Hello,

We rent out fast camera drones at race tracks and ski resorts. Guests crash them, and we pay for the repairs. We want one high-speed quadcopter for the whole fleet, 2,000 a year.

It must reach 100 km/h in level flight, with a full thrust of 7 N from each rotor. It must hover for 0.16 hours on one charge, drawing 155 W. Our chargers are for 14.8 V packs. Ready to fly it may weigh 900 g at most, and it must go into our transport case with nothing taken off: 380 × 210 × 90 mm inside.

It has to carry two units that our software is written for. One is a Jetson TX1 computer module, 87 × 50 mm, 10 W, with a 400-pin connector and four M3 holes on 79 × 42 mm. The other is a 4K camera with an M12 lens and a 14 mm square holder, facing forward. Satellite positioning and Wi-Fi must work in flight. USB-C, HDMI and the microSD card must be reachable without opening the body. We fly in up to 35 °C and in light rain.

Our track staff are not technicians. They must be able to change a battery without tools, and only the right way round. A broken corner must be replaced within ten minutes with one hand tool and no soldering. Nobody should be able to fit a propeller where it would turn the wrong way. One control must cut the power to everything, even if the computers hang.

We aim for €650 a machine without computer and camera, and €60 in parts for a crashed corner.

We understand that you have milling, sheet metal, 3D printing, injection and rubber moulding, turning, composite lay-up and board assembly in house, and suppliers for castings, extrusions, springs, die-cut parts and coating.

Regards,
Fleet manager

# The design

**1. What the flight asks for**

I design for 786 g, a weight of 7.7 N. Each rotor lifts 1.9 N in hover and 7 N at full thrust, so 28 N in all, 3.6 times the weight. At 100 km/h the body, taken broadside, drags about ½ × 1.2 × 27.8² × (0.114 × 0.132) × 1.1 = 7.7 N. With the weight that makes 10.9 N of thrust, before the drag of arms and pods. The structural case is 7 N at one rotor's axis. By the brief's figures hover needs 155 W × 0.16 h = 24.8 Wh; at this mass it needs about 28 Wh.

**2. Rotors on a rectangle, because the case is one**

The motors stand 208 mm apart across and 158 mm apart lengthwise, with 127 mm propellers. With the blades turned across, the machine is 208 + 127 = 335 mm wide and 158 + 32.8 = 191 mm long. A square layout can have sides of only 177 mm in a 210 mm case. Its discs would cover the frame's corners by 11 mm, against about 5 mm here. Folding arms would free the layout, but put a hinge and flexing wires where crashes hit.

**3. A plastic body in three layers**

The computer lies across the middle of a frame 114 × 132 mm, under its heat sink and fan. The cover closes the top, and the battery is the belly. Frame, cover and crown are polycarbonate. Carbon plate would be stiffer, but it conducts, and the satellite and Wi-Fi antennas lie inside.

**4. A corner that unplugs**

Each arm ends in a 22 mm tenon in a hood of the frame, held by two M3 screws from below. The rotor's 7 N at 59 mm gives 413 N mm at the root, which the tenon takes as 413 / 22 = 19 N at its inner end.

The speed controller sits in the arm. A central one would need three heavy motor contacts per arm and would leave a burnt controller in the body. Here the plug has two power contacts of 30 A, for a 24 A limit, and two signal contacts. The motor plugs into the pod and comes out by four screws under the foot, so a sound one moves to the new arm. The strip that closes the arm is welded, so a failed controller costs an arm.

All four arm shells come from one mould. That serves the €60 aim.

**5. Direct drive, the same at each rotor**

| Item | Needed | Given |
|---|---|---|
| Torque at full thrust, 27,000 rpm | (19 − 1.5) A × 0.004 = 0.07 N m | 0.09 peak, 0.05 rated |
| No-load speed | 27,000 rpm | 2,400 × 14.8 = 35,500 rpm |
| Reducer | none | propeller sits on the bell |
| Bearings | 7 N along the shaft | two 684, against a shoulder |
| Arm root | 413 N mm | about 5.5 MPa in the shell |

Full thrust is above the rated torque, so it is for bursts. A reducer would allow a larger propeller, but its disc would cover more of the frame's corners, and gears add cost. The propeller's pitch of 102 mm gives 0.102 × 450 rev/s = 46 m/s, above the 28 m/s of flight.

**6. Propellers that refuse the wrong corner**

Clockwise rotors have left-hand M5 threads and the others right-hand ones. Drag tightens each propeller, and it goes on by hand. The arms' plugs are coded to match, so an arm fits only corners of its own direction.

A sound motor moved to an arm of the other direction would take its thread to the wrong corner, so the motors' plugs are coded too. On clockwise motors the middle pin stands 1 mm further out. In a wrong arm the motor stays 3.2 mm off its seat, where its screws reach it by only 0.4 mm and can't hold.

**7. The battery as belly**

An internal pack would need a door and a second skin. Four cells of 1,800 mAh in series give 14.8 V and 26.6 Wh. Two keys slide 2 mm to release the pack, and two springs push it 3 mm off, which parts the short key and data blades before the power blades. Four guides enter wells in the floor 4.6 mm before the contact blades meet. The front guides are 6 mm thick and the rear wells 5.5 mm wide, so it goes on one way only.

Each pole has three 35 A blades, 105 A for a 97 A peak. The shell is flame-rated PC-ABS, as it holds the cells. The belly hangs 4.4 mm above flat ground, so stones can scratch it. A crash onto one could pierce a cell and start a fire, as the skin is only 1.25 mm thick. So a glass-fibre plate of 68 × 86 × 1 mm lies under the cells, on 1.4 mm of foam. Drop tests onto stones must show whether 1 mm is enough.

**8. Air through, rain out**

To carry off 10 W with a 10 K rise takes 10 / (1.2 × 1005 × 10) = 0.8 litres a second. Air enters through meshed slots at the waist, about 240 mm² in all, at 3.5 m/s. It passes the fins and leaves between the cover's deck and the crown. Rain that enters the crown's slots meets a 2.5 mm kerb round the fan and runs off at the back. Each speed controller loses 1.9 W through a pad and an aluminium spreader open under the arm.

**9. Boards, leads and the off switch**

- The main board carries the arm sockets, the battery blades, the computer and the ports.
- The flight controller is a board of its own on rubber grommets, joined by a 10-way ribbon.
- The camera has a flat cable, the receiver a 6-way lead, and each antenna a coaxial lead.
- USB-C and HDMI lie behind a rubber flap at the rear, and the microSD card behind a plug at the side.
- The power button is wired to the pack. A two-second press opens the pack's own switches, whatever the computers do. The pack's firmware could hang too, so a timer circuit on the battery board makes this cut without firmware, and holds the switches open until the next press.

**10. Making 2,000 a year**

- Frame, floor, cover, crown, light guide, arms, strips and feet: injection moulded in PC. The frame needs four slides, for nose, ports and waist slots. With 8,000 arms a year, moulds cost less than milling or lay-up.
- Belly and lid: moulded in PC-ABS V0; ridges on the lid melt in the ultrasonic weld.
- Latches: moulded acetal, which slides dry. Propellers and camera bracket: PA6-GF30, for stiffness.
- Button, flap and card plug: pressed silicone.
- Motor bases, bells and spinners: turned 6061, as bearings and shafts need true seats. Flux rings are turned steel. Shafts are turned from 420 stainless, hardened and ground.
- Heat sink: sawn from a 6063 extrusion, then milled back to posts under the fan's corners.
- Heat spreaders: stamped 5052. Springs: coiled stainless. Gaskets and pads: die-cut foam.
- Boards: placed and reflowed.
- Cell plate: milled from glass-fibre sheet.
- Bought: stators in two codings, magnets, bearings, cells, connectors, charging leads, fan, receiver, antennas, inserts and screws.

**11. Assembly and service**

1. Build each motor: bearings and stator in the base; ring, magnets and shaft in the bell; then shim and clip. A stator of coding B takes a left-hand shaft.
2. Solder plug and motor socket of one coding to the speed controller, lay them in the arm, weld the strip, and fit motor and foot.
3. Fit antennas, meshes, light guide, button and camera to the frame, then the floor.
4. Add main board, receiver, flight controller, computer and cooler, then the cover with its crown, and the flap and plug.
5. Push in the arms, drive two screws each, and spin on the propellers.
6. Build the battery from foam, plate and cells upward, weld its lid, and press the airframe onto it.

To change a corner, take off the battery, undo two screws, pull the arm, and reverse.

**12. Check against the brief**

| Target | Verdict |
|---|---|
| 100 km/h | to be tested |
| 7 N per rotor | to be tested; short bursts only, as 0.07 N m is above the rated 0.05. How long the windings bear it must be measured. How long do you need it? |
| 0.16 h hover at 155 W | missed by the tally, to be tested; at the tallied 786 g hover takes about 175 W, or 28 Wh, and a fresh pack holds 26.6 Wh. Cells of 2,500 mAh must go in: 37 Wh for 200 W × 0.16 h = 32 Wh at about 860 g, with 5 Wh left for wear. The brief's 155 W would do for 720 g; from there the rotors' 145 W grow by (860 / 720)^1.5, the computer's 10 W do not. Two layers of these cells are about 5 mm thicker, so the belly, the feet and the battery board's height have to be worked out anew. May hover draw more than 155 W? |
| 14.8 V | met in voltage, four cells in series; each machine comes with a charging lead for the pack's blade socket. Which plug do your chargers have? |
| 900 g | to be weighed; a tally of pieces gives about 786 g, and about 860 g with 67 g more of cells and a deeper belly |
| Case 380 × 210 × 90 mm | met as drawn, 335 × 191 × 79 mm with blades turned across; about 84 mm high with larger cells and longer feet, to be checked once drop tests have settled the plate's thickness |
| Computer and camera | met in size; the wiring of the 400-pin connector must be checked against the module's data sheet before boards are ordered |
| Positioning and Wi-Fi | to be tested |
| Ports without opening | to be tested with the cables' plugs; the openings lie behind a flap and a plug that pull out by hand |
| 35 °C | to be tested; controllers estimated 36 K above the air. Frost at ski resorts is not covered yet: the cells' capacity and current in it have to be measured. How cold do you fly? |
| Light rain | to be tested; the body sheds water but is not tight |
| Battery without tools, one way | met |
| Corner in ten minutes | one hex key and no soldering: met; time to be tested. That the arm breaks before the frame's hood isn't shown; their strengths must be compared, and crash-tested, before release |
| Propeller on the wrong corner | met; threads, arms and motors are all coded by direction, at the price of two kinds of stator to stock. The bench must pair each stator with a shaft, and each propeller with a spinner, of its own hand, and check each motor's direction under power |
| One control cuts all | to be tested, also with the pack's firmware halted; that firmware is still to be written, but the timer circuit makes the two-second cut without it |
| €650 and €60 | not costed, so pieces, moulds and labour have to be priced before release; served by one arm mould, moulded skins, direct drive and reusable motors |

Two more weak spots remain. The bells need balancing to G6.3, the shafts hardening and grinding, and the strips and lids ultrasonic welding. None of these is among the processes in the brief, so suppliers or machines must be found first. The centre of mass lies about 1.5 mm ahead of the rotors' middle, which the front rotors must carry.

The model that follows leaves out the charging lead and still lacks the larger cells, which hold up its release for the hover time. It shows the boards bare, so the timer circuit has yet to be laid out on the battery board. That, the plate's drop tests and the trial of the power cut hold it up too, because someone could be hurt.

design.py (build123d, millimetres) builds the pieces and their assembly, and ends with product, the parts list, where each made piece names the folder of its shop programs. Its other words: bodies: what moves as one, the first standing still; joins: how the copies of a body hold; joints: a tree, each at 0 in the pose drawn; after: joints that move first; holds_by: the pair that keeps a setting, or hand, or load; lifted: off the floor for this move; stops: copies that meet at the end of a range; springs: their two ends; cables: drawn only; order: each copy with the way it comes from, and how far; show: about six seconds of the product at work; comes_out: pulls right out; yearly: how many are made in a year; spec: the ratings, loads, sizes and flows of such a product; aside: pushed off its place meanwhile; drives: what moves each axis; balances: it walks, flies, swims or balances. Part 1 of 3:

FILE: design.py
"""The nose points to -y, the drone's own left is +x, the feet stand on z = 0."""
import math

from build123d import *


# ---------------------------------------------------------------- layout
MOTOR_X, MOTOR_Y = 104, 79
ARM_SWEEP = 30
DRAFT = 1
WALL = 1.5
CORNERS = {"front left": (1, -1), "front right": (-1, -1), "rear right": (-1, 1), "rear left": (1, 1)}
# An arm's own axes: the origin lies under its rotor, and x points to the body.
ARMS = [Pos(sx * MOTOR_X, sy * MOTOR_Y) * Rot(Z=(180 if sx > 0 else 0) + sx * sy * ARM_SWEEP) for sx, sy in CORNERS.values()]
ROTORS = [Pos(sx * MOTOR_X, sy * MOTOR_Y) for sx, sy in CORNERS.values()]
CLOCKWISE, ANTICLOCKWISE = ROTORS[0::2], ROTORS[1::2]
SIDES = [Rot(), Rot(Z=180)]
FRONT, REAR, SIDE = Plane.XZ, Plane((0, 0, 0), (1, 0, 0), (0, 1, 0)), Plane.YZ

# ---------------------------------------------------------------- skin
# A quarter of the frame's outline from above: x, y, and the x that it would have without its waist.
PLAN = [(0, 66, 0), (13, 65.5, 13), (26, 64, 26), (38, 61, 38), (48, 55, 48), (54.5, 47, 54), (57, 38, 57),
        (56, 28, 58), (52.5, 18, 58), (49, 9, 58), (47.5, 0, 58)]
HALF_WIDTH, HALF_LENGTH = 57, 66
# Rows of a shell: z, offset from the outline, inset by scaling, share of the waist that is filled.
BELLY_BOTTOM, BELLY_WIDEST, BELLY_RIM = 4.4, 21, 25.3
BELLY = [(BELLY_BOTTOM, 2.5, 24), (4.9, 2.5, 18.5), (5.9, 2.5, 13.3), (8, 2.5, 7.8), (11.6, 2.5, 3.4), (16, 2.5, 0.9), (BELLY_WIDEST, 2.5, 0)]
BELLY_SHOULDER = [(BELLY_WIDEST, 2.5), (23, 2.35), (24.5, 1.9), (BELLY_RIM, 1.55)]
BELLY_FLOOR = 5.65
BELLY_ROOM = [(BELLY_FLOOR, 2.5, 24.1), (6.15, 2.5, 18.7), (7.15, 2.45, 13.5), (9.1, 2.15, 8.3), (12.25, 1.6, 4), (16.2, 0.6, 1.4), (20, -0.4, 0)]
LID_Z = (22.1, 23.2)
BELLY_NECK, BELLY_MOUTH = [(20, -0.4), (LID_Z[0], -0.35)], [(LID_Z[0], 0.5), (26, 0.6)]  # the step between them is the lid's ledge
LID_EDGE, DIRECTOR = [(LID_Z[0], 0.3), (LID_Z[1], 0.33)], (0.5, 0.35)  # an energy director's width and height
FRAME_BOTTOM, FRAME_TOP = 23.8, 43.25
FLOOR = (25.5, 27)
FRAME = [(FRAME_BOTTOM, -0.2), (FRAME_TOP, 0.2)]
FRAME_ROOM = [(FLOOR[1], -1.7), (FRAME_TOP + 1, -1.3)]
FRAME_SKIRT = [(FRAME_BOTTOM - 1, -1.55), (FLOOR[1], -1.7)]
FLOOR_EDGE = [(FLOOR[0], -1.85), (FLOOR[1], -1.8)]
FLOOR_SCREWS = [(sx * x, sy * y) for x, y in ((49.3, 26.5), (46.9, 17)) for sx, sy in CORNERS.values()]
SCREW_SEAT, FLOOR_RIB_X = FLOOR[0] + 0.4, 37.4
LEDGE_X, LEDGE_BOTTOM = (44.5, 45.6), 24  # ribs on the ledges that the battery hangs from
LEDGE_ABOVE, LEDGE_BELOW, LEDGE_TIES_X, LEDGE_TIES_Y = 20, 28, (33, 45.4), (-8.4, 8.4)  # their lengths, and two cross ribs
COVER_RIM, CROWN_SEAT, CROWN_EDGE, CROWN_TOP = 43.7, 53, 54.2, 61.5
CROWN_INSET, CROWN_OPENING = 15.3, 18
COVER_EDGE = [(COVER_RIM, 1.93), (44.7, 1.9)]
COVER = [(44.7, 1.9, 0), (47.6, 1.9, 4.2), (51, 1.9, 9.4), (CROWN_EDGE, 1.9, CROWN_INSET - 1.1)]
DECK, KERB_TOP, SPRUE_PAD = 51.8, 55.5, (0, -17.2)
COVER_ROOM = [(46, -2.9, 0), (49.2, 1.9, 9.4), (DECK, 1.9, 13.9)]
CROWN = [(CROWN_EDGE, 1.7, CROWN_INSET), (56.8, 1.7, 20.5, 0.1), (59.2, 1.6, 28.5, 0.4), (60.8, 1.2, 39, 0.8), (CROWN_TOP, 0.5, 51, 1)]
CROWN_ROOM = [(CROWN_SEAT + 1, 1.7, CROWN_OPENING), (55.7, 1.7, 21.2, 0.1), (57.95, 1.6, 28.8, 0.4), (59.55, 1.2, 39, 0.8), (60.25, 0.5, 51, 1)]
GROOVE, GROOVE_TOP, GASKET_HEIGHT = (0.45, -1.6), 44.6, 2  # foam, squeezed by a third
LIP_BOTTOM = 42.5

# ---------------------------------------------------------------- arm, pod and foot
POD_R, POD_BORE_R, POD_Z = 16.4, 14.5, (27.4, 43.7)
POD_FLOOR = (28.6, 31)
ARM_BOTTOM, ARM_SPLIT, ARM_TOP = 28, 30, 40
ARM_ROOT, ARM_END, TENON_TAPER, SOCKET_PLAY = 59, 81, 0.22, 0.12  # tenon
# Stations along the arm: x, half width, top.
ARM_ROWS = [(8, 12.6, 40.6), (15, 11, 40.2), (24, 10.1, ARM_TOP), (36, 9.8, 39.8), (48, 9.8, 39.8), (ARM_ROOT, 10, ARM_TOP)]
ARM_TOP_R, ARM_BOTTOM_R = 2.5, 1.7
CHANNEL_HALF, CHANNEL_TOP, STRIP_FLOOR, STRIP_HORNS = 8.3, 38.3, 29.4, 12.4
ARM_SCREWS = [(64.5, 0), (71.5, 0)]
LIMITER_D, LIMITER_BORE, LIMITER_LENGTH, LIMITER_FLANGE = 4.2, 3.2, 2.4, (6.4, 0.5)  # they carry the M3 screws' preload past the plastic
LEAD_WINDOW = ((9.8, 19), (-4.8, 4.8), (26, 35.5))
PHASE_X, PHASE_PINS, PHASE_PIN_D, PHASE_SOCKET, PHASE_TAIL = 11.8, [-2.8, 0, 2.8], 1.8, (3.6, 9.2), (14.4, 16.2)  # the motor's plug
PHASE_MATE, PHASE_PIN_LENGTH, PHASE_CODE = 33.7, 3.3, 1  # in coding B the middle pin stands this much further out
SPREADER, SPREADER_X, SPREADER_Z, SPREADER_LEDGE, SPREADER_CORNER = (35, 13.8), 37.5, (29.1, 29.6), 1.1, 2.5
GAP_PAD, GAP_PAD_X = (8, 13.6, 1), 28.8  # squeezed by a fifth under the low-side MOSFETs
FOOT = [(4.45, 1.2), (4.8, 8), (6.1, 13.5), (8.6, 19.2), (12.2, 23.5), (16.1, 26.9)]
FOOT_INSIDE = [(4.3, 13), (7.2, 19.6), (10.8, 24.2), (13.1, 26.3)]
FOOT_SHELF, FOOT_BORE = (11.5, 13), 4.7
ESC_X, ESC_WIDTH, ESC_Z, ESC_THICK = (19.5, 58.5), 16.3, 31.4, 1.2
PHASE_PITCH, ESC_FEEDS = 5.6, [(2, "red", 5.9), (2, "black", -5.9), (0.8, "white", 4), (0.8, "grey", -4)]  # wires: size, colour, y
PLUG_Z, PLUG_NOSE, PLUG_FLANGE = 35, (13, 4.4), (15.6, 6)
CONTACTS, RECEPTACLE_PINS_X = [(4.2, 2), (-4.2, 2), (1.2, 0.8), (-1.2, 0.8)], 89.5  # y and size: plus, minus, throttle, return
PLUG_BACK, PLUG_TIP, PLUG_FLOAT = 75.7, 90.5, 0.35  # the plug floats, so that the receptacle centres it
CODE_Y, CODE_SLOT, CODE_X = 2.6, (1.1, 0.9), 86.5  # a slot in the plug's nose, on the left or the right by the hand of the arm's thread
RING_X, RING_GROOVE = 85, (1.3, 0.77)  # for a 1 mm cord, squeezed by a fifth
SOCKET_END, SOCKET_HALF, SOCKET_ROOF, UPSTAND, RECEPTACLE_X = 83, 11.7, 41.8, 16.8, (83.6, 92.5)

# ---------------------------------------------------------------- motor 2207 and rotor
BASE_D, BASE_TOP, TUBE_TOP, TUBE_SHOULDER_D = 25, 35, 45, 12.6
BEARING_BORE, BEARING_D, BEARING_WIDTH, BEARING_Z, LAND_D = 4, 9, 4, (33, 41), 7.8  # ball bearing 684
# Motor base to the 16 x 19 mm cross, M3.
MOTOR_HOLES = [(r * math.cos(math.radians(a)), r * math.sin(math.radians(a))) for r, a in ((8, 45), (9.5, 135), (8, 225), (9.5, 315))]
BEARING_SEAT_D, BELL_SEAT_D = 8.99, 5.02  # N7 in the base; the shaft is s6 in the bell
JOURNAL_D = BEARING_BORE - 0.01  # it slides through both bearings by hand
SCALLOP_R, SCALLOP_AT = 5.2, 12.5
STATOR_D, STATOR_BORE, STATOR_Z, SLOTS, POLES = 22, 11, (36.6, 43.6), 12, 14
AIR_GAP, MAGNET_ARC, LEAD_TAB = 0.25, 20, 9.6
COMB_Z, COMB_TOOTH = STATOR_Z[1] - 0.8, 1.1  # teeth on the bell that space the magnets
RING_D, RING_BORE, RING_Z, BOND_PLAY = 27.4, 24.8, (36.2, 45.3), 0.04
BELL_FLARE = [(13.7, RING_Z[1]), (13.7, 45.7), (11.5, 47.4), (7.9, 50.6), (7.9, 51)]
BELL_INSIDE = [(2.5, 48), (8.2, 48), (11.4, 45.2), (11.4, COMB_Z)]
BOSS_D, BOSS_TOP = 10, 54.5
WINDOWS, WINDOW_R, WINDOW_WIDTH, WINDOW_ARC = 6, 9.8, 3, 22
SHAFT_Z, COLLAR_D, COLLAR_TOP, PROP_SEAT_D = (31.2, 71.7), 5.6, 48, 5  # propeller seat 5 mm, M5 x 0.8
SEAT_PLAY = 0.02  # the ground seat passes through the bell's bore, and centres the spinner's reamed sleeve
CLIP_GROOVE_D, CLIP_GROOVE, SHIM = 3.8, (32.2, 32.7), 0.3  # groove to DIN 471
THREAD_RELIEF, RELIEF_D, THREAD_PITCH = (63, 65), 3.9, 0.8
HUB_R, HUB_Z = 7.7, (51, 66)
HUB = [(HUB_R, 55), (6.5, 61.5), (5.1, HUB_Z[1])]
PROP_R, PROP_PITCH, BLADE_Z = 63.5, 102, 58.3  # 5 x 4 inch, two blades
# Stations along a blade: radius, chord, thickness, sweep, rise.
BLADE = [(4, 9.4, 2.6, 0, 0), (10, 9.4, 2.3, 0, 0), (17, 11.2, 1.9, 0.2, 0), (25, 12.4, 1.6, 0.3, 0.1), (34, 12.6, 1.4, 0.2, 0.2),
         (43, 11.8, 1.3, -0.1, 0.4), (52, 10, 1.2, -0.7, 0.6), (59, 7.4, 1.1, -1.4, 0.8), (PROP_R, 3.6, 1, -2.2, 0.8)]
BLADE_STEEPEST, BLADE_LAND, HUB_GAP = 39, 0.68, 0.15
SPINNER_TOP, SPINNER_THREAD, SPINNER_HOLE = 79, 7, 8.5
SLEEVE_OUTSIDE, SLEEVE_GRIP, SLEEVE_REAMED, BORE_WAIST = 7, 0.09, 64, 60.4  # the spinner's knurled sleeve, set hot in the propeller's hub
SPINNER = [(5.1, HUB_Z[1]), (4.4, 71.3), (2.6, 76.6), (0, SPINNER_TOP)]  # ends of three arcs
SPINNER_ARCS = [(4.83, 68.7), (3.7, 74), (1.55, 78.35)]

# ---------------------------------------------------------------- camera
LENS_Z, LENS_D, LENS_BOSS_D, LENS_BOSS_FRONT, LENS_FRONT = 34.3, 12, 17, 68, 71  # M12 lens
FRONT_SCREWS, RECESS_D, RECESS_FLOOR = [(-21, 33), (21, 33)], 7.5, 63
BOSS_BLEND, RECESS_EDGE, FRONT_WALL, FRONT_SLOPE = 1.2, 0.5, 64.7, 0.13  # the wall's place and slant at the recesses
LENS_PAD, HOLDER, HOLDER_Y, BRACKET_FRONT, BRACKET_HEIGHT = 63.2, 14, (62, 53.6), 61.3, 10
LENS_CORD = 1.5  # squeezed by a fifth between pad and holder

# ---------------------------------------------------------------- electronics
MAIN_Z, MAIN_THICK = 30.5, 1.6
MAIN_TOP = MAIN_Z + MAIN_THICK
MAIN_REAR, CARD_EDGE, SWITCH_EDGE = 61.3, 45.4, 60.85  # the board's edge at the ports, the memory card and the power switch
MAIN_FRONT, MAIN_BACK = [(23, -50), (25.4, -47.2), (37.2, -26.8), (44, -26.8)], [(44, 26.8), (37.2, 26.8), (24.5, 48.8)]
MAIN_CARD_TAB = [(44, -12), (CARD_EDGE, -9), (CARD_EDGE, 10), (44, 13)]
MAIN_TAIL = [(24.5, SWITCH_EDGE), (16.4, SWITCH_EDGE), (14.6, MAIN_REAR), (-24.5, MAIN_REAR)]
GPS_Y, GPS_PITCH, GPS_SPACER, GPS_THICK = -38, 30, 12, 1
GPS_Z, GPS_SCREWS = MAIN_TOP + GPS_SPACER, [(s * GPS_PITCH / 2, GPS_Y) for s in (-1, 1)]
BOARD_SCREWS = [(s * x, y) for x, y in ((32, 11), (20.5, 48.5)) for s in (-1, 1)]
MAIN_SCREWS = GPS_SCREWS + BOARD_SCREWS
MODULE, MODULE_Z, MODULE_PCB, MODULE_TOP = (87, 50), MAIN_TOP + 8, 1.2, 44  # Jetson TX1
MODULE_HOLES = [(x, y) for x in (-39.5, 39.5) for y in (-21, 21)]
MODULE_SOCKET, MODULE_SOCKET_Y = (68, 12), -13  # 400 pins, 8 x 50 at 1.27
SINK_BASE, FIN_TOP, FIN, SINK_FOOT, THERMAL_PAD = (44.7, 45.9), 51, 1, 7, 1
FINS = [0] + [s * x for x in (3.4, 6.8, 17.2, 21, 24.8) for s in (-1, 1)]
FAN, FAN_Z, FAN_PITCH, FAN_POST, SINK_CUTTER, CROSS_WAY = 30, (FIN_TOP, 57), 24, 5, 6, 11
FAN_SCREWS = [(-FAN_PITCH / 2, FAN_PITCH / 2), (FAN_PITCH / 2, -FAN_PITCH / 2)]
FC_SIZE, FC_Y, FC_PITCH, FC_THICK, FC_HOLE = (32.5, 27), 39, (25.5, 20), 1.2, 3.5  # the rear posts stand 2.4 clear of the battery's pins
FC_HOLES = [(x * FC_PITCH[0] / 2, y * FC_PITCH[1] / 2) for x in (-1, 1) for y in (-1, 1)]
FC_POST, FC_POST_D, GROMMET, SLEEVE_D, SLEEVE = 5, 4.4, 4, 2.5, 3.6
# Pins 1 to 10, alike at both ends of the straight lead.
FC_RIBBON = ["THROTTLE1", "THROTTLE2", "THROTTLE3", "THROTTLE4", "PACK_DATA", "START", "FC_TX", "FC_RX", "GND", "+5V"]
FC_Z = MAIN_TOP + FC_POST + (GROMMET - FC_THICK) / 2
# Posts for the cover's screws: place, bore of the screw's well, top. Front and rear differ, so that cover and battery go on one way only.
POSTS = [((x, y), well, top) for x in (-30, 30) for y, well, top in ((-56, 6.5, 42.5), (56, 5.5, 40))]
POST_WALL, POST_SHELF, LEAD_IN = 1.35, 2, 0.6
PORT_X, PORT_Z, PORT_SIZE, PLUG_GRIP, PLUG_RIM = -12, 33.8, (25.5, 8.5), 0.4, 1
PORT_LEASH, CARD_LEASH, LEASH_D, ANCHOR_D, LEASH_TRAVEL = (3.3, 37), (12, 28.8), 1.8, 3, 6  # place on the wall: along it, and z
LAMPS_X, LAMP_Z, LAMP_D = [3.4, 6.6, 9.8, 13], 33, 1.8
BUTTON_X, BUTTON_Z, BUTTON_D, BUTTON_PAD, BUTTON_FLANGE = 20.3, 34, 5.5, 62.4, 0.6
BUTTON_TRAVEL = round(BUTTON_PAD - BUTTON_FLANGE - SWITCH_EDGE, 2)  # to the board's edge; it meets the switch at 0.5 and closes it at 0.75
CARD_Z, CARD_SLOT = 32.9, (14, 10)  # microSD, 11 x 1 mm, and room for the fingertip that clicks it in
# The fan draws air in at the waist and along the fins, and blows it out between the cover's deck and the crown.
INLET_Z, INLET_HEIGHT, MESH = (36.6, 40.2), 2.2, (43, 7.6, 0.2)
INLETS = [(s * y, z, length) for y, z, length in ((15.6, INLET_Z[0], 8.8), (10.5, INLET_Z[1], 19)) for s in (-1, 1)]  # y, z, length
OUTLETS, OUTLET_PITCH, OUTLET_WIDTH, OUTLET_Y, DRAIN_WIDTH = 9, 3.5, 2.1, (30, 46.5), 6
ANTENNA_X, ANTENNA_WIDTH = (65, 81), 9
# Lead sockets: place of the mouth's middle on the board.
FC_LEAD_X, GPS_LEAD, FAN_LEAD, CAMERA_LEAD = -15, (-5, -35), (18.5, 29), (0, -46)

# ---------------------------------------------------------------- battery
CELL, CELL_X, CELL_Y, CELL_MID = (35, 88, 6.7), 17.7, -4.6, 14.6
TAB_PITCH, TAB_WIDTH, TAB_LANDS, TAB_END = 18, 7, 41.4, 46
CELL_STOP, CELL_STOPS_X, THERMISTOR, THERMISTOR_Y = (39.7, 41.3), [(13.2, 22.2), (31.2, 36)], (1.5, 5), 28
OVERTRAVEL = round(FRAME_BOTTOM - LID_Z[1], 2)  # the barbs pass the floor by this much; then the bay seals press the battery back onto them
PAD_SIZE, PAD_CORNER, LOWER_PAD, UPPER_PAD = (54, 76), 8, 1.4, 1
CELL_PLATE = (68, 86, 1)  # glass fibre between the lower pad and the cells, against stones
BMS_THICK, BMS_HALF, BMS_SCREWS, BMS_POST = 1.6, [(32, 42.2), (32, 54.8), (27, 59.8), (17, 62.6)], [(-27.5, 53), (27.5, 53)], (0, 57.8)
BMS_Z = CELL_MID - BMS_THICK / 2
BLADE_PLUG, BLADE_PLUG_Y, BLADE_MATE, BLADE_DEPTH = (26, 7), 52.6, 24.2, 6.5
BAY_SEAL, BAY_SEAL_WIDTH, BAY_SEAL_HOLE = 3.2, 3.2, [size + 1 for size in BLADE_PLUG]  # foam, squeezed by 28 %
BLADE_PINS, BLADE_HOLE, PLUG_PINS_Y = [1.6, 4.4, 7.2], 2.1, 51.2
BLADES_X = [s * x for x in BLADE_PINS for s in (-1, 1)]
SIGNAL_BLADES_X, SIGNAL_SHORT, BLADE_FUNNEL = [-10, 10], 2, 0.7  # the key and data blades make last and break first
FENCE_X, FENCE_Y, RIB = 35.5, -48.9, 1.2
LATCH_X, LATCH_HALF, LATCH_Z, LATCH_TRAVEL, LATCH_LIFT = (39.8, 45.6), 8.1, (17, 22.05), 2, 0.3
KEY_HALF, KEY_FACE, KEY_PLAY = 7, [(50, 11.9), (51.8, 17), (52.2, LATCH_Z[1])], 0.25  # 14 x 10, standing 2 proud of the waist
HOOK_Y, HOOK_X, BARB_TIP, BARB_LAND, BARB_RAMP, HOOK_TOP = (3, 6.9), (41, 43), 44.4, 0.35, 25, 29.8
SPRING_D, SPRING_WIRE, SPRING_X, SPRING_Z, SPRING_FREE = 4, 0.45, (36.7, 50.4), 18.7, 17.8
POCKET_DRAINS, DRAIN_D = [(38.8, y) for y in (-4.5, 4.5)], 2
GUIDE_TOP, GUIDE_TAPER, GUIDE_TIP, GUIDE_PLAY = 35.8, 3.2, 1.8, 0.25  # the guides enter the wells 10 mm before home, 4.6 before the blades meet
EJECT_AT, EJECT_D, EJECT_WIRE, EJECT_SEAT, EJECT_FREE = (43, 32), 6, 0.7, 11.5, 21.5  # 13 N each: an unlatched battery stands 3 mm off
PLAY = 0.2


# ================================================================ shapes that several pieces use
def outline(z, offset=0, inset=0, filled=0):
    """The body's outline at height z, scaled in by inset and then moved out by offset."""
    quarter = [(x + (full - x) * filled, y) for x, y, full in PLAN]
    half = quarter + [(x, -y) for x, y in quarter[-2::-1]]
    ring = [Vector(x * (1 - inset / HALF_WIDTH), y * (1 - inset / HALF_LENGTH), z) for x, y in half + [(-x, y) for x, y in half[-2:0:-1]]]
    outward = [Vector(0, 0, 1).cross(ring[(k + 1) % len(ring)] - ring[k - 1]).normalized() for k in range(len(ring))]
    return Wire([Edge.make_spline([p + n * offset for p, n in zip(ring, outward)], periodic=True, parameters=list(range(len(ring) + 1)))])


def layers(rows):
    """A smooth solid through the outlines of these rows."""
    return Solid.make_loft([outline(*row) for row in rows], ruled=len(rows) == 2)


def block(x, y, z, draft=DRAFT, r=0):
    """A rib, pad or window: x and y hold at its root z[0], and it narrows toward z[1]."""
    wires = []
    for level, less in ((z[0], 0), (z[1], abs(z[1] - z[0]) * math.tan(math.radians(draft)))):
        wire = Wire.make_polygon([(x[i] + (less, -less)[i], y[j] + (less, -less)[j], level) for i, j in ((0, 0), (1, 0), (1, 1), (0, 1))])
        wires.append(wire.fillet_2d(r - less, wire.vertices()) if r else wire)
    return Solid.make_loft(wires, ruled=True)


def pin(at, d, z, draft=DRAFT):
    """A boss or a hole: d holds at its root z[0], and it narrows toward z[1]."""
    height, plane = abs(z[1] - z[0]), Plane((*at, z[0]), z_dir=(0, 0, z[1] - z[0]))
    if not draft:
        return Solid.make_cylinder(d / 2, height, plane)
    return Solid.make_cone(d / 2, d / 2 - height * math.tan(math.radians(draft)), height, plane)


def about(middle, size):
    return middle - size / 2, middle + size / 2


def point(place, *at):
    return [round(v, 3) for v in (place * Pos(*at)).position]


def half_section(points):
    """The sketch of a round piece: (radius, z) corners in the XZ plane."""
    return Face(Wire.make_polygon([(r, 0, z) for r, z in points]))


def oval(x, size, grow=0):
    """A section of the arm's plug, across the arm at x."""
    with BuildSketch(SIDE.offset(x)) as section:
        with Locations((0, PLUG_Z)):
            SlotOverall(size[0] + 2 * grow, size[1] + 2 * grow)
    return section.sketch


def arm_section(x, half, top, bottom=ARM_SPLIT):
    """A section across the arm: widest at the split between shell and strip, drafted and rounded above and below it."""
    lean = math.tan(math.radians(DRAFT))
    upper = [(half - (top - ARM_SPLIT) * lean, top)] if top > ARM_SPLIT else []
    lower = [(half - (ARM_SPLIT - bottom) * lean, bottom)] if bottom < ARM_SPLIT else []
    right = lower + [(half, ARM_SPLIT)] + upper
    with BuildSketch(SIDE.offset(x)) as section:
        Polygon(*right, *[(-y, z) for y, z in right[::-1]], align=None)
        if upper:
            fillet(section.vertices().group_by(Axis.Y)[-1], ARM_TOP_R)
        if lower:
            fillet(section.vertices().group_by(Axis.Y)[0], ARM_BOTTOM_R)
    return section.sketch


def tenon_section(x, upper):
    """A section of the shell or the strip at the arm's tapered root."""
    less = TENON_TAPER * (x - ARM_ROOT) / (ARM_END - ARM_ROOT)
    return arm_section(x, ARM_ROWS[-1][1] - less, *((ARM_TOP - less, ARM_SPLIT) if upper else (ARM_SPLIT, ARM_BOTTOM)))


def socket_section(x):
    """A section of the hood that takes an arm's root; it is open below, where the floor closes it."""
    play, lean = SOCKET_PLAY - TENON_TAPER * (x - ARM_ROOT) / (ARM_END - ARM_ROOT), math.tan(math.radians(DRAFT))
    right = [(ARM_ROWS[-1][1] + play + (ARM_SPLIT - z) * lean, z) for z in (FRAME_BOTTOM - 1, ARM_TOP + play)]
    with BuildSketch(SIDE.offset(x)) as section:
        Polygon(*right, *[(-y, z) for y, z in right[::-1]], align=None)
        fillet(section.vertices().group_by(Axis.Y)[-1], ARM_TOP_R)
    return section.sketch


def insert_hole(at, d, z):
    """A drafted hole for a heat-set insert of thread d."""
    return pin(at, d + 1.04, z, 0.6)


def drain(z):
    """The gutter by which rain that the outlets let in leaves the deck."""
    return block(about(0, DRAIN_WIDTH), (OUTLET_Y[1] + 2, HALF_LENGTH), z)


def plug_notch():
    return block((ARM_END - WALL - 0.5, ARM_END + 1), about(0, PLUG_NOSE[0] + 2 * PLUG_FLOAT + 0.15), (ARM_SPLIT, PLUG_Z + PLUG_NOSE[1] / 2 + PLUG_FLOAT), 0.6)


def hook_slots(x, z, draft=DRAFT, more=0):
    """Room for the hooks of one latch."""
    y = (HOOK_Y[0] - KEY_PLAY - more, HOOK_Y[1] + KEY_PLAY + more)
    return [block((x[0], x[1] + more), side, z, draft) for side in (y, (-y[1], -y[0]))]


def director(x, y, z, way):
    """A straight ridge for an ultrasonic weld, along the longer of x and y; it stands on z, points along way, and melts into the other piece."""
    return block(x, y, (z, z + way * DIRECTOR[1]), 30)


def limiter_room(at, z):
    """The hole that grips the knurl of a compression limiter whose flange lies at z, and the flange's recess."""
    return [pin(at, LIMITER_D - 0.04, (z, z + LIMITER_LENGTH + 0.5), 0), pin(at, LIMITER_FLANGE[0] + 0.2, (z - 0.3, z + LIMITER_FLANGE[1]), 0)]


def skin(offset):
    """The frame's outside, moved out by offset."""
    return layers([(z, out + offset) for z, out in FRAME])


def blade_window(z, play):
    return block(about(0, BLADE_PLUG[0] + 2 * play), about(BLADE_PLUG_Y, BLADE_PLUG[1] + 2 * play), z, r=1)


# ================================================================ body
def nose_bore():
    """The bore, half in the frame and half in the floor, through which an arm's plug reaches its receptacle."""
    with BuildPart() as bore:
        loft([oval(ARM_END - 0.1, PLUG_NOSE, 0.8), oval(ARM_END + 0.3, PLUG_NOSE, 0.5)], ruled=True)
        extrude(oval(ARM_END + 0.3, PLUG_NOSE, 0.5), SOCKET_END - ARM_END)
    return bore.part


def socket_room():
    """The room for an arm's root, and the notch in the hood's end wall that the floor's upstand fills."""
    with BuildPart() as room:
        loft([socket_section(x) for x in (ARM_ROOT - 4, ARM_END)], ruled=True)
        add(block((ARM_END - 1, SOCKET_END + 1), about(0, UPSTAND + 0.4), (FLOOR[1] - 1, PLUG_Z)))
        add(nose_bore())
    return room.part


def recess_mouth(at):
    """The eased edge of a front screw's recess, leaning with the wall."""
    face = Plane((*at, FRONT_WALL), z_dir=Vector(math.copysign(FRONT_SLOPE, at[0]), 0, 1))
    return face * pin((0, 0), RECESS_D + 4 * RECESS_EDGE, (RECESS_EDGE, -RECESS_EDGE - 0.3), 45)


def front_openings():
    return [FRONT * pin((0, LENS_Z), LENS_D + 0.4, (LENS_BOSS_FRONT + 1, LENS_PAD - 0.5)),
            *[FRONT * pin(at, RECESS_D, (HALF_LENGTH + 1, RECESS_FLOOR)) for at in FRONT_SCREWS],
            *[FRONT * recess_mouth(at) for at in FRONT_SCREWS],
            *[FRONT * pin(at, 2.9, (RECESS_FLOOR + 0.5, BRACKET_FRONT - 0.5), 0) for at in FRONT_SCREWS]]


def lens_seal_room():
    return block(about(0, 9), (-HALF_LENGTH, -HOLDER_Y[0] + 1), (FLOOR[1], FLOOR[1] - 0.4))


def rear_openings():
    outside, inside = HALF_LENGTH + 1, BUTTON_PAD - BUTTON_FLANGE
    return [REAR * block(about(PORT_X, PORT_SIZE[0]), about(-PORT_Z, PORT_SIZE[1]), (outside, inside), 0, r=2),
            REAR * pin((PORT_LEASH[0], -PORT_LEASH[1]), LEASH_D + 0.2, (outside, inside), 0),
            REAR * pin((BUTTON_X, -BUTTON_Z), BUTTON_D + 0.5, (outside, inside), 0),
            *[REAR * pin((x, -LAMP_Z), LAMP_D, (outside, inside), 0) for x in LAMPS_X]]


def side_openings(card):
    """The air inlets at the waist, and on one side the memory card's window and the hole for its plug's leash."""
    through = (HALF_WIDTH - 2, PLAN[-1][0] - 2.5)
    slots = [SIDE * block(about(y, length), about(z, INLET_HEIGHT), through, 0, r=1) for y, z, length in INLETS]
    return slots + [SIDE * block(about(0, CARD_SLOT[0]), about(CARD_Z, CARD_SLOT[1]), through, 0, r=2), SIDE * pin(CARD_LEASH, LEASH_D + 0.2, through, 0)] * card


def lens_boss():  # z is the distance ahead of the body's middle
    root, r = HALF_LENGTH - 0.4, LENS_BOSS_D / 2 - 0.3
    with BuildPart() as boss:
        with BuildSketch(Plane.XZ):
            with BuildLine():
                Polyline((r + BOSS_BLEND / 2, root), (r + BOSS_BLEND / 2, root - 0.6), (0, root - 0.6), (0, LENS_BOSS_FRONT), (r - 0.8, LENS_BOSS_FRONT))
                RadiusArc((r - 0.8, LENS_BOSS_FRONT), (r - 0.2, LENS_BOSS_FRONT - 0.5), 0.65)
                RadiusArc((r - 0.2, LENS_BOSS_FRONT - 0.5), (r + BOSS_BLEND / 2, root), -3.5)
            make_face()
        revolve(axis=Axis.Z)
    return boss.part


def make_frame():
    with BuildPart() as frame:
        # Hoods for the arms, bosses for the floor, pads behind the lens, the front screws and the button
        with Locations(*ARMS):
            add(block((ARM_ROOT - 4, SOCKET_END + 0.25), about(0, 2 * SOCKET_HALF + 0.5), (FLOOR[1], SOCKET_ROOF), r=1.5))
        for x, y in FLOOR_SCREWS:
            add([pin((x, y), 5.2, (FLOOR[1], FLOOR[1] + 7.5)), block(sorted((x, 1.2 * x)), about(y, RIB + 0.2), (FLOOR[1], FLOOR[1] + 6.5))])
        add(block(about(0, LENS_BOSS_D), (-HALF_LENGTH, -LENS_PAD + 0.08), (FLOOR[1], LIP_BOTTOM - 0.4), 0.6))
        add([block(about(x, RECESS_D + 2.5), (-HALF_LENGTH, -BRACKET_FRONT + 0.07), (FLOOR[1], z + 5), 0.6) for x, z in FRONT_SCREWS])
        add(block(about(BUTTON_X, 9), (BUTTON_PAD - 0.08, HALF_LENGTH), (FLOOR[1], BUTTON_Z + 4.5), 0.6))
        add(layers([(FRAME_BOTTOM, -0.9), (FRAME_TOP, -0.5)]), mode=Mode.INTERSECT)
        # The wall, whose skirt lies inside the battery's rim, and the boss that blends into it round the lens
        add(layers(FRAME) - layers(FRAME_ROOM) - layers(FRAME_SKIRT))
        add(FRONT * Pos(0, LENS_Z) * lens_boss())
        with Locations(*ARMS):
            add(socket_room(), mode=Mode.SUBTRACT)
        add(front_openings(), mode=Mode.SUBTRACT)
        # Ports, lamps, button, air inlets and screw holes
        add(rear_openings() + side_openings(card=True) + [SIDES[1] * s for s in side_openings(card=False)], mode=Mode.SUBTRACT)
        add([pin(at, 1.9, (FLOOR[1], FLOOR[1] + 6.2), 0.6) for at in FLOOR_SCREWS], mode=Mode.SUBTRACT)
    return frame.part


def make_frame_floor():
    through = (FLOOR[0] - 0.5, FLOOR[1] + 0.5)
    with BuildPart() as floor:
        # A bed for each arm, whose sill closes the frame's wall under it
        with Locations(*ARMS):
            add(block((ARM_ROOT - 4, ARM_END - 0.1), about(0, 2 * ARM_ROWS[-1][1] - 0.2), (ARM_BOTTOM, FRAME_BOTTOM), 0.6))
        add(layers(FRAME), mode=Mode.INTERSECT)
        add(layers([FRAME_SKIRT[0], (FLOOR[0], FRAME_SKIRT[1][1])]), mode=Mode.SUBTRACT)
        add(layers(FLOOR_EDGE))
        with Locations(*ARMS):
            add(block((ARM_END + 0.05, SOCKET_END + 0.25), about(0, UPSTAND + 0.15), (FLOOR[1], PLUG_Z - 0.05)))
            add(nose_bore(), mode=Mode.SUBTRACT)
            add([room for at in ARM_SCREWS for room in limiter_room(at, ARM_BOTTOM - LIMITER_LENGTH)], mode=Mode.SUBTRACT)
        # The screws' heads are let in, to clear the battery
        add([pin(at, 4.8, (FLOOR[0], SCREW_SEAT)) for at in FLOOR_SCREWS], mode=Mode.SUBTRACT)
        # Ribs beside the battery's hooks, room for the lens seal
        add([block(about(s * FLOOR_RIB_X, RIB), (-25, 25), (FLOOR[1], MAIN_Z - 0.7)) for s in (-1, 1)])
        add(lens_seal_room(), mode=Mode.SUBTRACT)
        # The ledge under each latch's barbs has a rib above and below, tied into the floor on both sides of the hooks
        with Locations(*SIDES):
            add(block(LEDGE_X, about(0, LEDGE_ABOVE), (FLOOR[1], MAIN_Z - 0.7), 0.6))
            add(block(LEDGE_X, about(0, LEDGE_BELOW), (FLOOR[0], LEDGE_BOTTOM), 0.6))
            add([block(LEDGE_TIES_X, about(y, RIB), (FLOOR[0], LEDGE_BOTTOM)) for y in LEDGE_TIES_Y])
        # Posts for the cover's screws, whose wells take the battery's guides; bosses for the main board
        for at, well, top in POSTS:
            add(pin(at, well + 2 * POST_WALL, (FLOOR[1], top), 0.6))
            add([pin(at, well, (FLOOR[0], top - POST_SHELF), 0.6), pin(at, 2.9, (top - POST_SHELF - 1, top + 1), 0),
                 pin(at, well + 2 * LEAD_IN, (FLOOR[0], FLOOR[0] + 1.2), 30)], mode=Mode.SUBTRACT)
        add([pin(at, 6.5, (FLOOR[1], MAIN_Z)) for at in MAIN_SCREWS])
        add([insert_hole(at, 2, (MAIN_Z, MAIN_Z - 4)) for at in MAIN_SCREWS] + [pin(at, 2.5, through, 0) for at in FLOOR_SCREWS], mode=Mode.SUBTRACT)
        # Openings for the battery's hooks, with their lead-in, and for its connector
        with Locations(*SIDES):
            slot = (HOOK_X[0] - LATCH_TRAVEL - PLAY, HOOK_X[1] + PLAY)
            add(hook_slots(slot, through) + hook_slots(slot, (FLOOR[0], FLOOR[0] + 1.2), BARB_RAMP, more=0.45), mode=Mode.SUBTRACT)
        add(blade_window(through, 2 * PLAY), mode=Mode.SUBTRACT)
    return floor.part


def make_cover():
    with BuildPart() as cover:
        add([layers(COVER_EDGE), layers(COVER)])
        # Locating lip, gasket groove and the crown's rebate
        add(layers([(LIP_BOTTOM, 0), (COVER_RIM, 0)]))
        add(layers([(LIP_BOTTOM - 1, GROOVE[0] + 0.1), (GROOVE_TOP, GROOVE[0])]) - layers([(LIP_BOTTOM - 1, GROOVE[1] - 0.15), (GROOVE_TOP, GROOVE[1])]), mode=Mode.SUBTRACT)
        add(layers([(LIP_BOTTOM - 1, COVER_ROOM[0][1] + 0.1), COVER_ROOM[0]]), mode=Mode.SUBTRACT)
        add(layers(COVER_ROOM), mode=Mode.SUBTRACT)
        add(layers([(CROWN_SEAT, 1.85, CROWN_INSET), (CROWN_EDGE + 1, 1.9, CROWN_INSET)]), mode=Mode.SUBTRACT)
        # The fan's opening in the deck, with a kerb against rain and the sprue's pad, and the deck's drain
        add([block(about(0, FAN + 4), about(0, FAN + 4), (CROWN_SEAT, KERB_TOP), r=4), pin(SPRUE_PAD, 2.6, (CROWN_SEAT, KERB_TOP))])
        add(block(about(0, FAN + 1.4), about(0, FAN + 1.4), (DECK - 0.5, KERB_TOP + 0.5), r=3), mode=Mode.SUBTRACT)
        add(drain((CROWN_EDGE + 1, CROWN_SEAT)), mode=Mode.SUBTRACT)
        # Screw bosses
        under_skin = layers([(FLOOR[1], 1.9, 0), (COVER[0][0] - 0.9, 1.9, 0)]) + layers([(z - 0.9, *rest) for z, *rest in COVER])
        add([pin(at, 6.4, (top, CROWN_SEAT), -DRAFT) & under_skin for at, _, top in POSTS])
        add([insert_hole(at, 2.5, (top, LIP_BOTTOM + 5)) for at, _, top in POSTS], mode=Mode.SUBTRACT)
    return cover.part


def make_crown():
    with BuildPart() as crown:
        add([layers([(CROWN_SEAT, 1.75, CROWN_INSET), CROWN[0]]), layers(CROWN)])
        add([layers([(CROWN_SEAT - 1, 1.8, CROWN_OPENING), CROWN_ROOM[0]]), layers(CROWN_ROOM)], mode=Mode.SUBTRACT)
        # Air outlets on the rear slope, and the drain
        through = (CROWN_TOP, CROWN_SEAT - 1)
        with GridLocations(OUTLET_PITCH, 0, OUTLETS, 1):
            add(block(about(0, OUTLET_WIDTH), OUTLET_Y, through, 0.6, r=0.8), mode=Mode.SUBTRACT)
        add(drain(through), mode=Mode.SUBTRACT)
    return crown.part


def make_cover_gasket():
    with BuildPart() as gasket:
        extrude(Face(outline(GROOVE_TOP, GROOVE[0] - 0.25), [outline(GROOVE_TOP, GROOVE[1] + 0.25)]), GASKET_HEIGHT, dir=(0, 0, -1))
    return gasket.part


def make_bay_seal():
    with BuildPart() as seal:
        with BuildSketch():
            RectangleRounded(*[size + 2 * BAY_SEAL_WIDTH for size in BAY_SEAL_HOLE], 1 + BAY_SEAL_WIDTH)
            RectangleRounded(*BAY_SEAL_HOLE, 1, mode=Mode.SUBTRACT)
        extrude(amount=BAY_SEAL)
    return seal.part


def make_camera_bracket():  # z is the distance ahead of the body's middle, y the height
    back = (HOLDER_Y[1] - 1.8, HOLDER_Y[1])
    with BuildPart() as bracket:
        add(block(about(0, 2 * FRONT_SCREWS[1][0] + 7.5), about(LENS_Z - 0.7, BRACKET_HEIGHT), back, r=3))
        add([pin(at, 6.8, (back[1], BRACKET_FRONT)) for at in FRONT_SCREWS])
        for s in (-1, 1):
            add(block(about(s * (HOLDER / 2 + 0.85), 1.5), about(LENS_Z - 0.7, BRACKET_HEIGHT - 1), (back[1], BRACKET_FRONT - 1), 0.6))
            add(block(sorted((s * (HOLDER / 2 + 1), s * (FRONT_SCREWS[1][0] - 2.5))), about(FRONT_SCREWS[1][1], RIB), (back[1], BRACKET_FRONT - 3), 0.6))
        add([insert_hole(at, 2.5, (BRACKET_FRONT, back[1])) for at in FRONT_SCREWS], mode=Mode.SUBTRACT)
    return bracket.part


def make_light_guide():  # z is the distance behind the body's middle
    bar = (BUTTON_PAD, BUTTON_PAD + 1.2)
    with BuildPart() as guide:
        add(block((LAMPS_X[0] - 1.6, LAMPS_X[-1] + 1.6), about(-LAMP_Z, 3.4), bar[::-1], r=1))
        add([pin((x, -LAMP_Z), LAMP_D - 0.1, (bar[1], HALF_LENGTH - 0.2), 0) for x in LAMPS_X])
        chamfer(guide.edges().group_by(Axis.Z)[-1], 0.3)
    return guide.part


def make_button():  # z is the distance behind the body's middle
    with BuildPart() as button:
        flange, top, r = BUTTON_PAD - BUTTON_FLANGE, HALF_LENGTH - 0.2, BUTTON_D / 2
        revolve(half_section([(0, flange), (r + 1.2, flange), (r + 1.2, BUTTON_PAD), (r, BUTTON_PAD), (r, top), (0, top)]), Axis.Z)
        fillet(button.edges().group_by(Axis.Z)[-1], 0.8)
    return button.part


def make_wall_plug(wall, middle, size, inner, leash, leash_wall, tab, tab_tip):
    """A rubber plug for a window in the frame's wall; sizes are on the plane wall, whose z points outward. Its flange stops on the skin.
    Pulled by the tab, it comes out until the anchor of its leash meets the wall's inside, at leash_wall, and swings aside."""
    window = lambda more: (about(middle[0], size[0] + 2 * more), about(middle[1], size[1] + 2 * more))
    outside, anchor = tab_tip - 1, leash_wall - LEASH_TRAVEL
    with BuildPart() as plug:
        add(wall * block(*window(PLUG_RIM), (inner, outside), 0, r=2 + PLUG_RIM))
        add(wall * block(sorted((middle[0], leash[0] + math.copysign(1.8, leash[0] - middle[0]))), about(leash[1], 3.4), (inner, outside), 0, r=1.2))
        add(skin(0.02), mode=Mode.SUBTRACT)
        add(wall * block(*window(PLUG_GRIP / 2), (inner, outside), 0, r=2 + PLUG_GRIP / 2))
        add(wall * pin(leash, LEASH_D, (anchor, outside), 0))
        add(skin(0.02 + PLUG_RIM), mode=Mode.INTERSECT)
        add(wall * pin(leash, ANCHOR_D, (anchor, anchor - 2), 22))
        add(wall * block(about(tab, 1.6), about(middle[1], 6), (inner + 1, tab_tip), 0, r=0.6))
        add(wall * block(about(tab, 2.4), about(middle[1], 6.4), (tab_tip - 1, tab_tip), 0, r=1))
        add((wall * block(*window(-1.2), (inner - 1, outside), 0, r=1)) & skin(-0.2), mode=Mode.SUBTRACT)
    return plug.part


def make_port_flap():
    return make_wall_plug(REAR, (PORT_X, -PORT_Z), PORT_SIZE, BUTTON_PAD + 0.4, (PORT_LEASH[0], -PORT_LEASH[1]), HALF_LENGTH - WALL, PORT_X - 9, HALF_LENGTH + 3.5)


def make_card_plug():
    waist = PLAN[-1][0]
    return make_wall_plug(SIDE, (0, CARD_Z), CARD_SLOT, waist - WALL, CARD_LEASH, waist + 0.1, -4.5, waist + 5.5)


def make_sink_profile():
    half, under = MODULE[0] / 2, MODULE_Z + MODULE_PCB
    with BuildSketch(Plane.XZ) as profile:
        with Locations((0, SINK_BASE[0])):
            Rectangle(MODULE[0], SINK_BASE[1] - SINK_BASE[0], align=(Align.CENTER, Align.MIN))
        with Locations(*[(s * (half - SINK_FOOT / 2), under) for s in (-1, 1)]):
            Rectangle(SINK_FOOT, SINK_BASE[1] - under, align=(Align.CENTER, Align.MIN))
        with Locations(*[(x, SINK_BASE[0]) for x in FINS]):
            Rectangle(FIN, FIN_TOP - SINK_BASE[0], align=(Align.CENTER, Align.MIN))
        with Locations(*[(x, SINK_BASE[0]) for x, _ in FAN_SCREWS]):
            Rectangle(FAN_POST, FIN_TOP - SINK_BASE[0], align=(Align.CENTER, Align.MIN))
        fillet(profile.vertices(), 0.4)
    return profile.sketch


def make_heat_sink():
    profile = make_sink_profile()
    with BuildPart() as sink:
        extrude(profile, MODULE[1] / 2, both=True)
        # The two ribs are cut back to posts under the fan's corners; a cross way leads the outer fins' air to it
        with BuildSketch(Plane.XY.offset(SINK_BASE[1])):
            with GridLocations(FAN_PITCH, FAN_PITCH, 2, 3):
                SlotOverall(FAN_PITCH - FAN_POST, SINK_CUTTER, rotation=90)
            with GridLocations(FAN_PITCH + FAN / 2, 0, 2, 1):
                Rectangle(FAN / 2, CROSS_WAY)
        extrude(amount=FIN_TOP - SINK_BASE[1], mode=Mode.SUBTRACT)
        with Locations(*[(x, y, FIN_TOP) for x, y in MODULE_HOLES]):
            Hole(3.4 / 2)
        with Locations(*[(x, y, FIN_TOP) for x, y in FAN_SCREWS]):
            Hole(2.5 / 2)
    return sink.part


# ================================================================ battery
def key_notch():
    """The notch in the belly's wall that a latch is lowered into; rain on the lid runs off through it."""
    return block((LATCH_X[1] - 2, HALF_WIDTH), about(0, 2 * (KEY_HALF + KEY_PLAY)), (KEY_FACE[0][1] - LATCH_LIFT - 0.1, BELLY_RIM + 1), -0.5)


def make_belly():
    down, pocket = (LID_Z[0], BELLY_BOTTOM), LATCH_HALF + KEY_PLAY
    with BuildPart() as belly:
        # Fences round the cells, and for each latch a walled pocket with rails, stops and the spring's cradle
        with Locations(*SIDES):
            add([block((FENCE_X, FENCE_X + RIB), y, down, -0.5) for y in ((-CELL_STOP[1], -22), (-pocket - RIB, pocket + RIB), (22, CELL_STOP[1]))])
            add(block((FENCE_X + 0.5, SPRING_X[0] + 0.8), about(0, SPRING_D + 3), (SPRING_Z + 1, BELLY_BOTTOM), -0.5))
            add(block((SPRING_X[0], LATCH_X[0]), about(0, SPRING_D + 0.5), (LID_Z[0] + 1, SPRING_Z - SPRING_D / 2), 0.5), mode=Mode.SUBTRACT)
            for s in (-1, 1):
                inward = sorted((s * (KEY_HALF + KEY_PLAY + 0.15), s * (pocket + 0.5)))
                add(block((FENCE_X + 0.5, HALF_WIDTH), sorted((s * (pocket + 0.05), s * (pocket + RIB - 0.05))), down, -0.5))
                add(block((FENCE_X + 0.6, HALF_WIDTH), inward, (LATCH_Z[0] - LATCH_LIFT, BELLY_BOTTOM), -0.5))
                add(block((LATCH_X[1] + 0.05, HALF_WIDTH), (inward[0] - 0.03, inward[1] + 0.03), down, -0.5))
        # Stops at both ends of the cells, clear of their tabs; board bosses
        for s in (-1, 1):
            add(block(sorted((s * 9, s * 27)), (FENCE_Y - RIB, FENCE_Y), down, -0.5))
            add([block(sorted((s * x0, s * x1)), (CELL_STOP[0], CELL_STOP[1] - 0.05), down, -0.5) for x0, x1 in CELL_STOPS_X])
        add([pin(at, 4.6, (BMS_Z, BELLY_BOTTOM), -DRAFT) for at in BMS_SCREWS] + [pin(BMS_POST, 2, (BMS_Z, BELLY_BOTTOM), -DRAFT)])
        add(layers([(z + 0.7, offset - 0.6, inset) for z, offset, inset in BELLY]) + layers([(BELLY_WIDEST + 0.7, 1.9), (BELLY_RIM, 0.8)]), mode=Mode.INTERSECT)
        # The shell
        add(layers(BELLY) + layers(BELLY_SHOULDER) - layers(BELLY_ROOM) - layers(BELLY_NECK) - layers(BELLY_MOUTH))
        add([pin(at, 1.8, (BMS_Z, BMS_Z - 5.7), 0.6) for at in BMS_SCREWS], mode=Mode.SUBTRACT)
        # The keys' notches and the pockets' drains
        with Locations(*SIDES):
            add([key_notch(), *[pin(at, DRAIN_D, (BELLY_BOTTOM + 5, BELLY_BOTTOM)) for at in POCKET_DRAINS]], mode=Mode.SUBTRACT)
    return belly.part


def guide_hollow(at, well, more=0):
    return pin(at, well - 2 * (GUIDE_PLAY + RIB) + more, (LID_Z[0] - 0.1, GUIDE_TOP - GUIDE_TAPER + more / 2))


def eject_cup(more=0):
    """The well in which an eject spring stands."""
    return pin(EJECT_AT, EJECT_D + 0.7 + 2 * more, (LID_Z[1] + 0.1, EJECT_SEAT - more), 0.6)

def make_battery_lid():
    through, pocket, (width, height) = (LID_Z[1] + 0.5, LID_Z[0] - 0.5), LATCH_HALF + KEY_PLAY + RIB / 2, DIRECTOR
    middle = (BELLY_NECK[1][1] + LID_EDGE[0][1]) / 2
    with BuildPart() as lid:
        add(layers(LID_EDGE))
        # Energy directors on the belly's ledge and round the latches' pockets shut the cells in
        add(layers([(LID_Z[0] - height, middle + 0.05), (LID_Z[0], middle + width / 2)])
            - layers([(LID_Z[0] - height, middle - 0.05), (LID_Z[0], middle - width / 2)]))
        with Locations(*SIDES):
            add(block((FENCE_X, HALF_WIDTH), about(0, 2 * pocket - width), (LID_Z[0], through[1]), 0), mode=Mode.SUBTRACT)
            add(director(about(FENCE_X + RIB / 2, width), about(0, 2 * pocket + width), LID_Z[0], -1))
            add([director((FENCE_X + RIB / 2, PLAN[-2][0] + 0.05), about(s * pocket, width), LID_Z[0], -1) for s in (-1, 1)])
        # Four hollow, pointed guides; the two in front are too thick for the rear wells
        for at, well, _ in POSTS:
            root, shoulder = well / 2 - GUIDE_PLAY, GUIDE_TOP - GUIDE_TAPER
            lean = (shoulder - LID_Z[1]) * math.tan(math.radians(0.6))
            add(Pos(*at) * revolve(half_section([(0, LID_Z[0]), (root, LID_Z[0]), (root, LID_Z[1]), (root - lean, shoulder), (GUIDE_TIP / 2, GUIDE_TOP), (0, GUIDE_TOP)]),
                                   Axis.Z, mode=Mode.PRIVATE))
            add(guide_hollow(at, well), mode=Mode.SUBTRACT)
        # Wells that guide the eject springs, which press under the walls of two hoods; openings for hooks and socket, which is potted in its window
        with Locations(*SIDES):
            add(eject_cup(1.1) & block(about(0, 4 * HALF_WIDTH), about(0, 4 * HALF_LENGTH), (0, LID_Z[0]), 0))
            add(eject_cup(), mode=Mode.SUBTRACT)
            add(hook_slots((HOOK_X[0] - LATCH_TRAVEL - 0.03, BARB_TIP + PLAY), through), mode=Mode.SUBTRACT)
        add(blade_window(through, PLAY), mode=Mode.SUBTRACT)
    return lid.part


def key_profile(less=0):
    """All that lies behind a key's face, which follows the belly's curve; less moves the face inward."""
    face = [(x - less, z) for x, z in KEY_FACE]
    with BuildPart() as room:
        with BuildSketch(Plane.XZ):
            with BuildLine():
                ThreePointArc(*face)
                Polyline(face[-1], (face[-1][0], HOOK_TOP), (FENCE_X, HOOK_TOP), (FENCE_X, 0), (face[0][0] - 4, 0), face[0])
            make_face()
        extrude(amount=2 * LATCH_HALF, both=True)
    return room.part


def latch_hollow(wall=RIB):
    """The hollow in a latch's back, round the tube that holds its spring."""
    tube, depth = SPRING_D + 0.4 + 2 * wall - 0.2, (HOOK_X[0], KEY_FACE[-1][0])
    room = SIDE * block(about(0, 2 * (KEY_HALF - wall)), (KEY_FACE[0][1] + wall, LATCH_Z[1] - wall), (LATCH_X[0] - 0.1, depth[1]), 0.6)
    return (room & key_profile(wall + 0.2)) - SIDE * block(about(0, tube), (SPRING_Z - tube / 2, LATCH_Z[1] + tube), (LATCH_X[0] - 0.2, depth[1]), -0.6, r=tube / 2 - 0.1)


def make_latch():
    barb = FLOOR[1]
    ramp = BARB_TIP - (HOOK_TOP - barb - BARB_LAND) * math.tan(math.radians(BARB_RAMP))
    with BuildPart() as latch:
        # The key, and the ears that run on the belly's rails
        for x in (LATCH_X[0], KEY_FACE[-1][0] + 1):
            add(SIDE * block(about(0, 2 * KEY_HALF), (KEY_FACE[0][1], LATCH_Z[1]), (HOOK_X[0], x), 0.5, r=1.2))
        add(key_profile(), mode=Mode.INTERSECT)
        for x in LATCH_X:
            add(SIDE * block(about(0, 2 * LATCH_HALF), LATCH_Z, (HOOK_X[0], x), 0.5))
        for y in (HOOK_Y[1], -HOOK_Y[0]):
            with BuildSketch(Plane.XZ.offset(-y)):
                Polygon((HOOK_X[0], LATCH_Z[1] - 1), (HOOK_X[1], LATCH_Z[1] - 1), (HOOK_X[1], barb), (BARB_TIP, barb), (BARB_TIP, barb + BARB_LAND),
                        (ramp, HOOK_TOP), (HOOK_X[0], HOOK_TOP), align=None)
            extrude(amount=HOOK_Y[1] - HOOK_Y[0])
        chamfer(latch.edges().filter_by(Axis.X).group_by(Axis.Z)[-1], 0.5)
        add([latch_hollow(), SIDE * pin((0, SPRING_Z), SPRING_D + 0.5, (LATCH_X[0], SPRING_X[1]), 0.5)], mode=Mode.SUBTRACT)
    return latch.part


def make_latch_spring():
    return make_ring(SPRING_D - 2 * SPRING_WIRE, SPRING_D, SPRING_X[1] - SPRING_X[0])


def make_eject_spring():
    return make_ring(EJECT_D - 2 * EJECT_WIRE, EJECT_D, FLOOR[0] - EJECT_SEAT)


def make_pad(thickness, size=PAD_SIZE):
    with BuildPart() as pad:
        with BuildSketch():
            RectangleRounded(*size, PAD_CORNER)
        extrude(amount=thickness)
    return pad.part


def make_lower_pad():
    return make_pad(LOWER_PAD)


def make_upper_pad():
    return make_pad(UPPER_PAD)


def make_cell_plate():
    return make_pad(CELL_PLATE[2], CELL_PLATE[:2])


# ================================================================ arm
def lead_window():
    return block(*LEAD_WINDOW, r=2)


def root_boss(z, more=0):
    """The boss for an arm's two inserts, which reaches through the strip."""
    return block((ARM_SCREWS[0][0] - 3.5 - more, ARM_SCREWS[1][0] + 3.5 + more), about(0, 7 + 2 * more), z, 0.6, r=3.4)
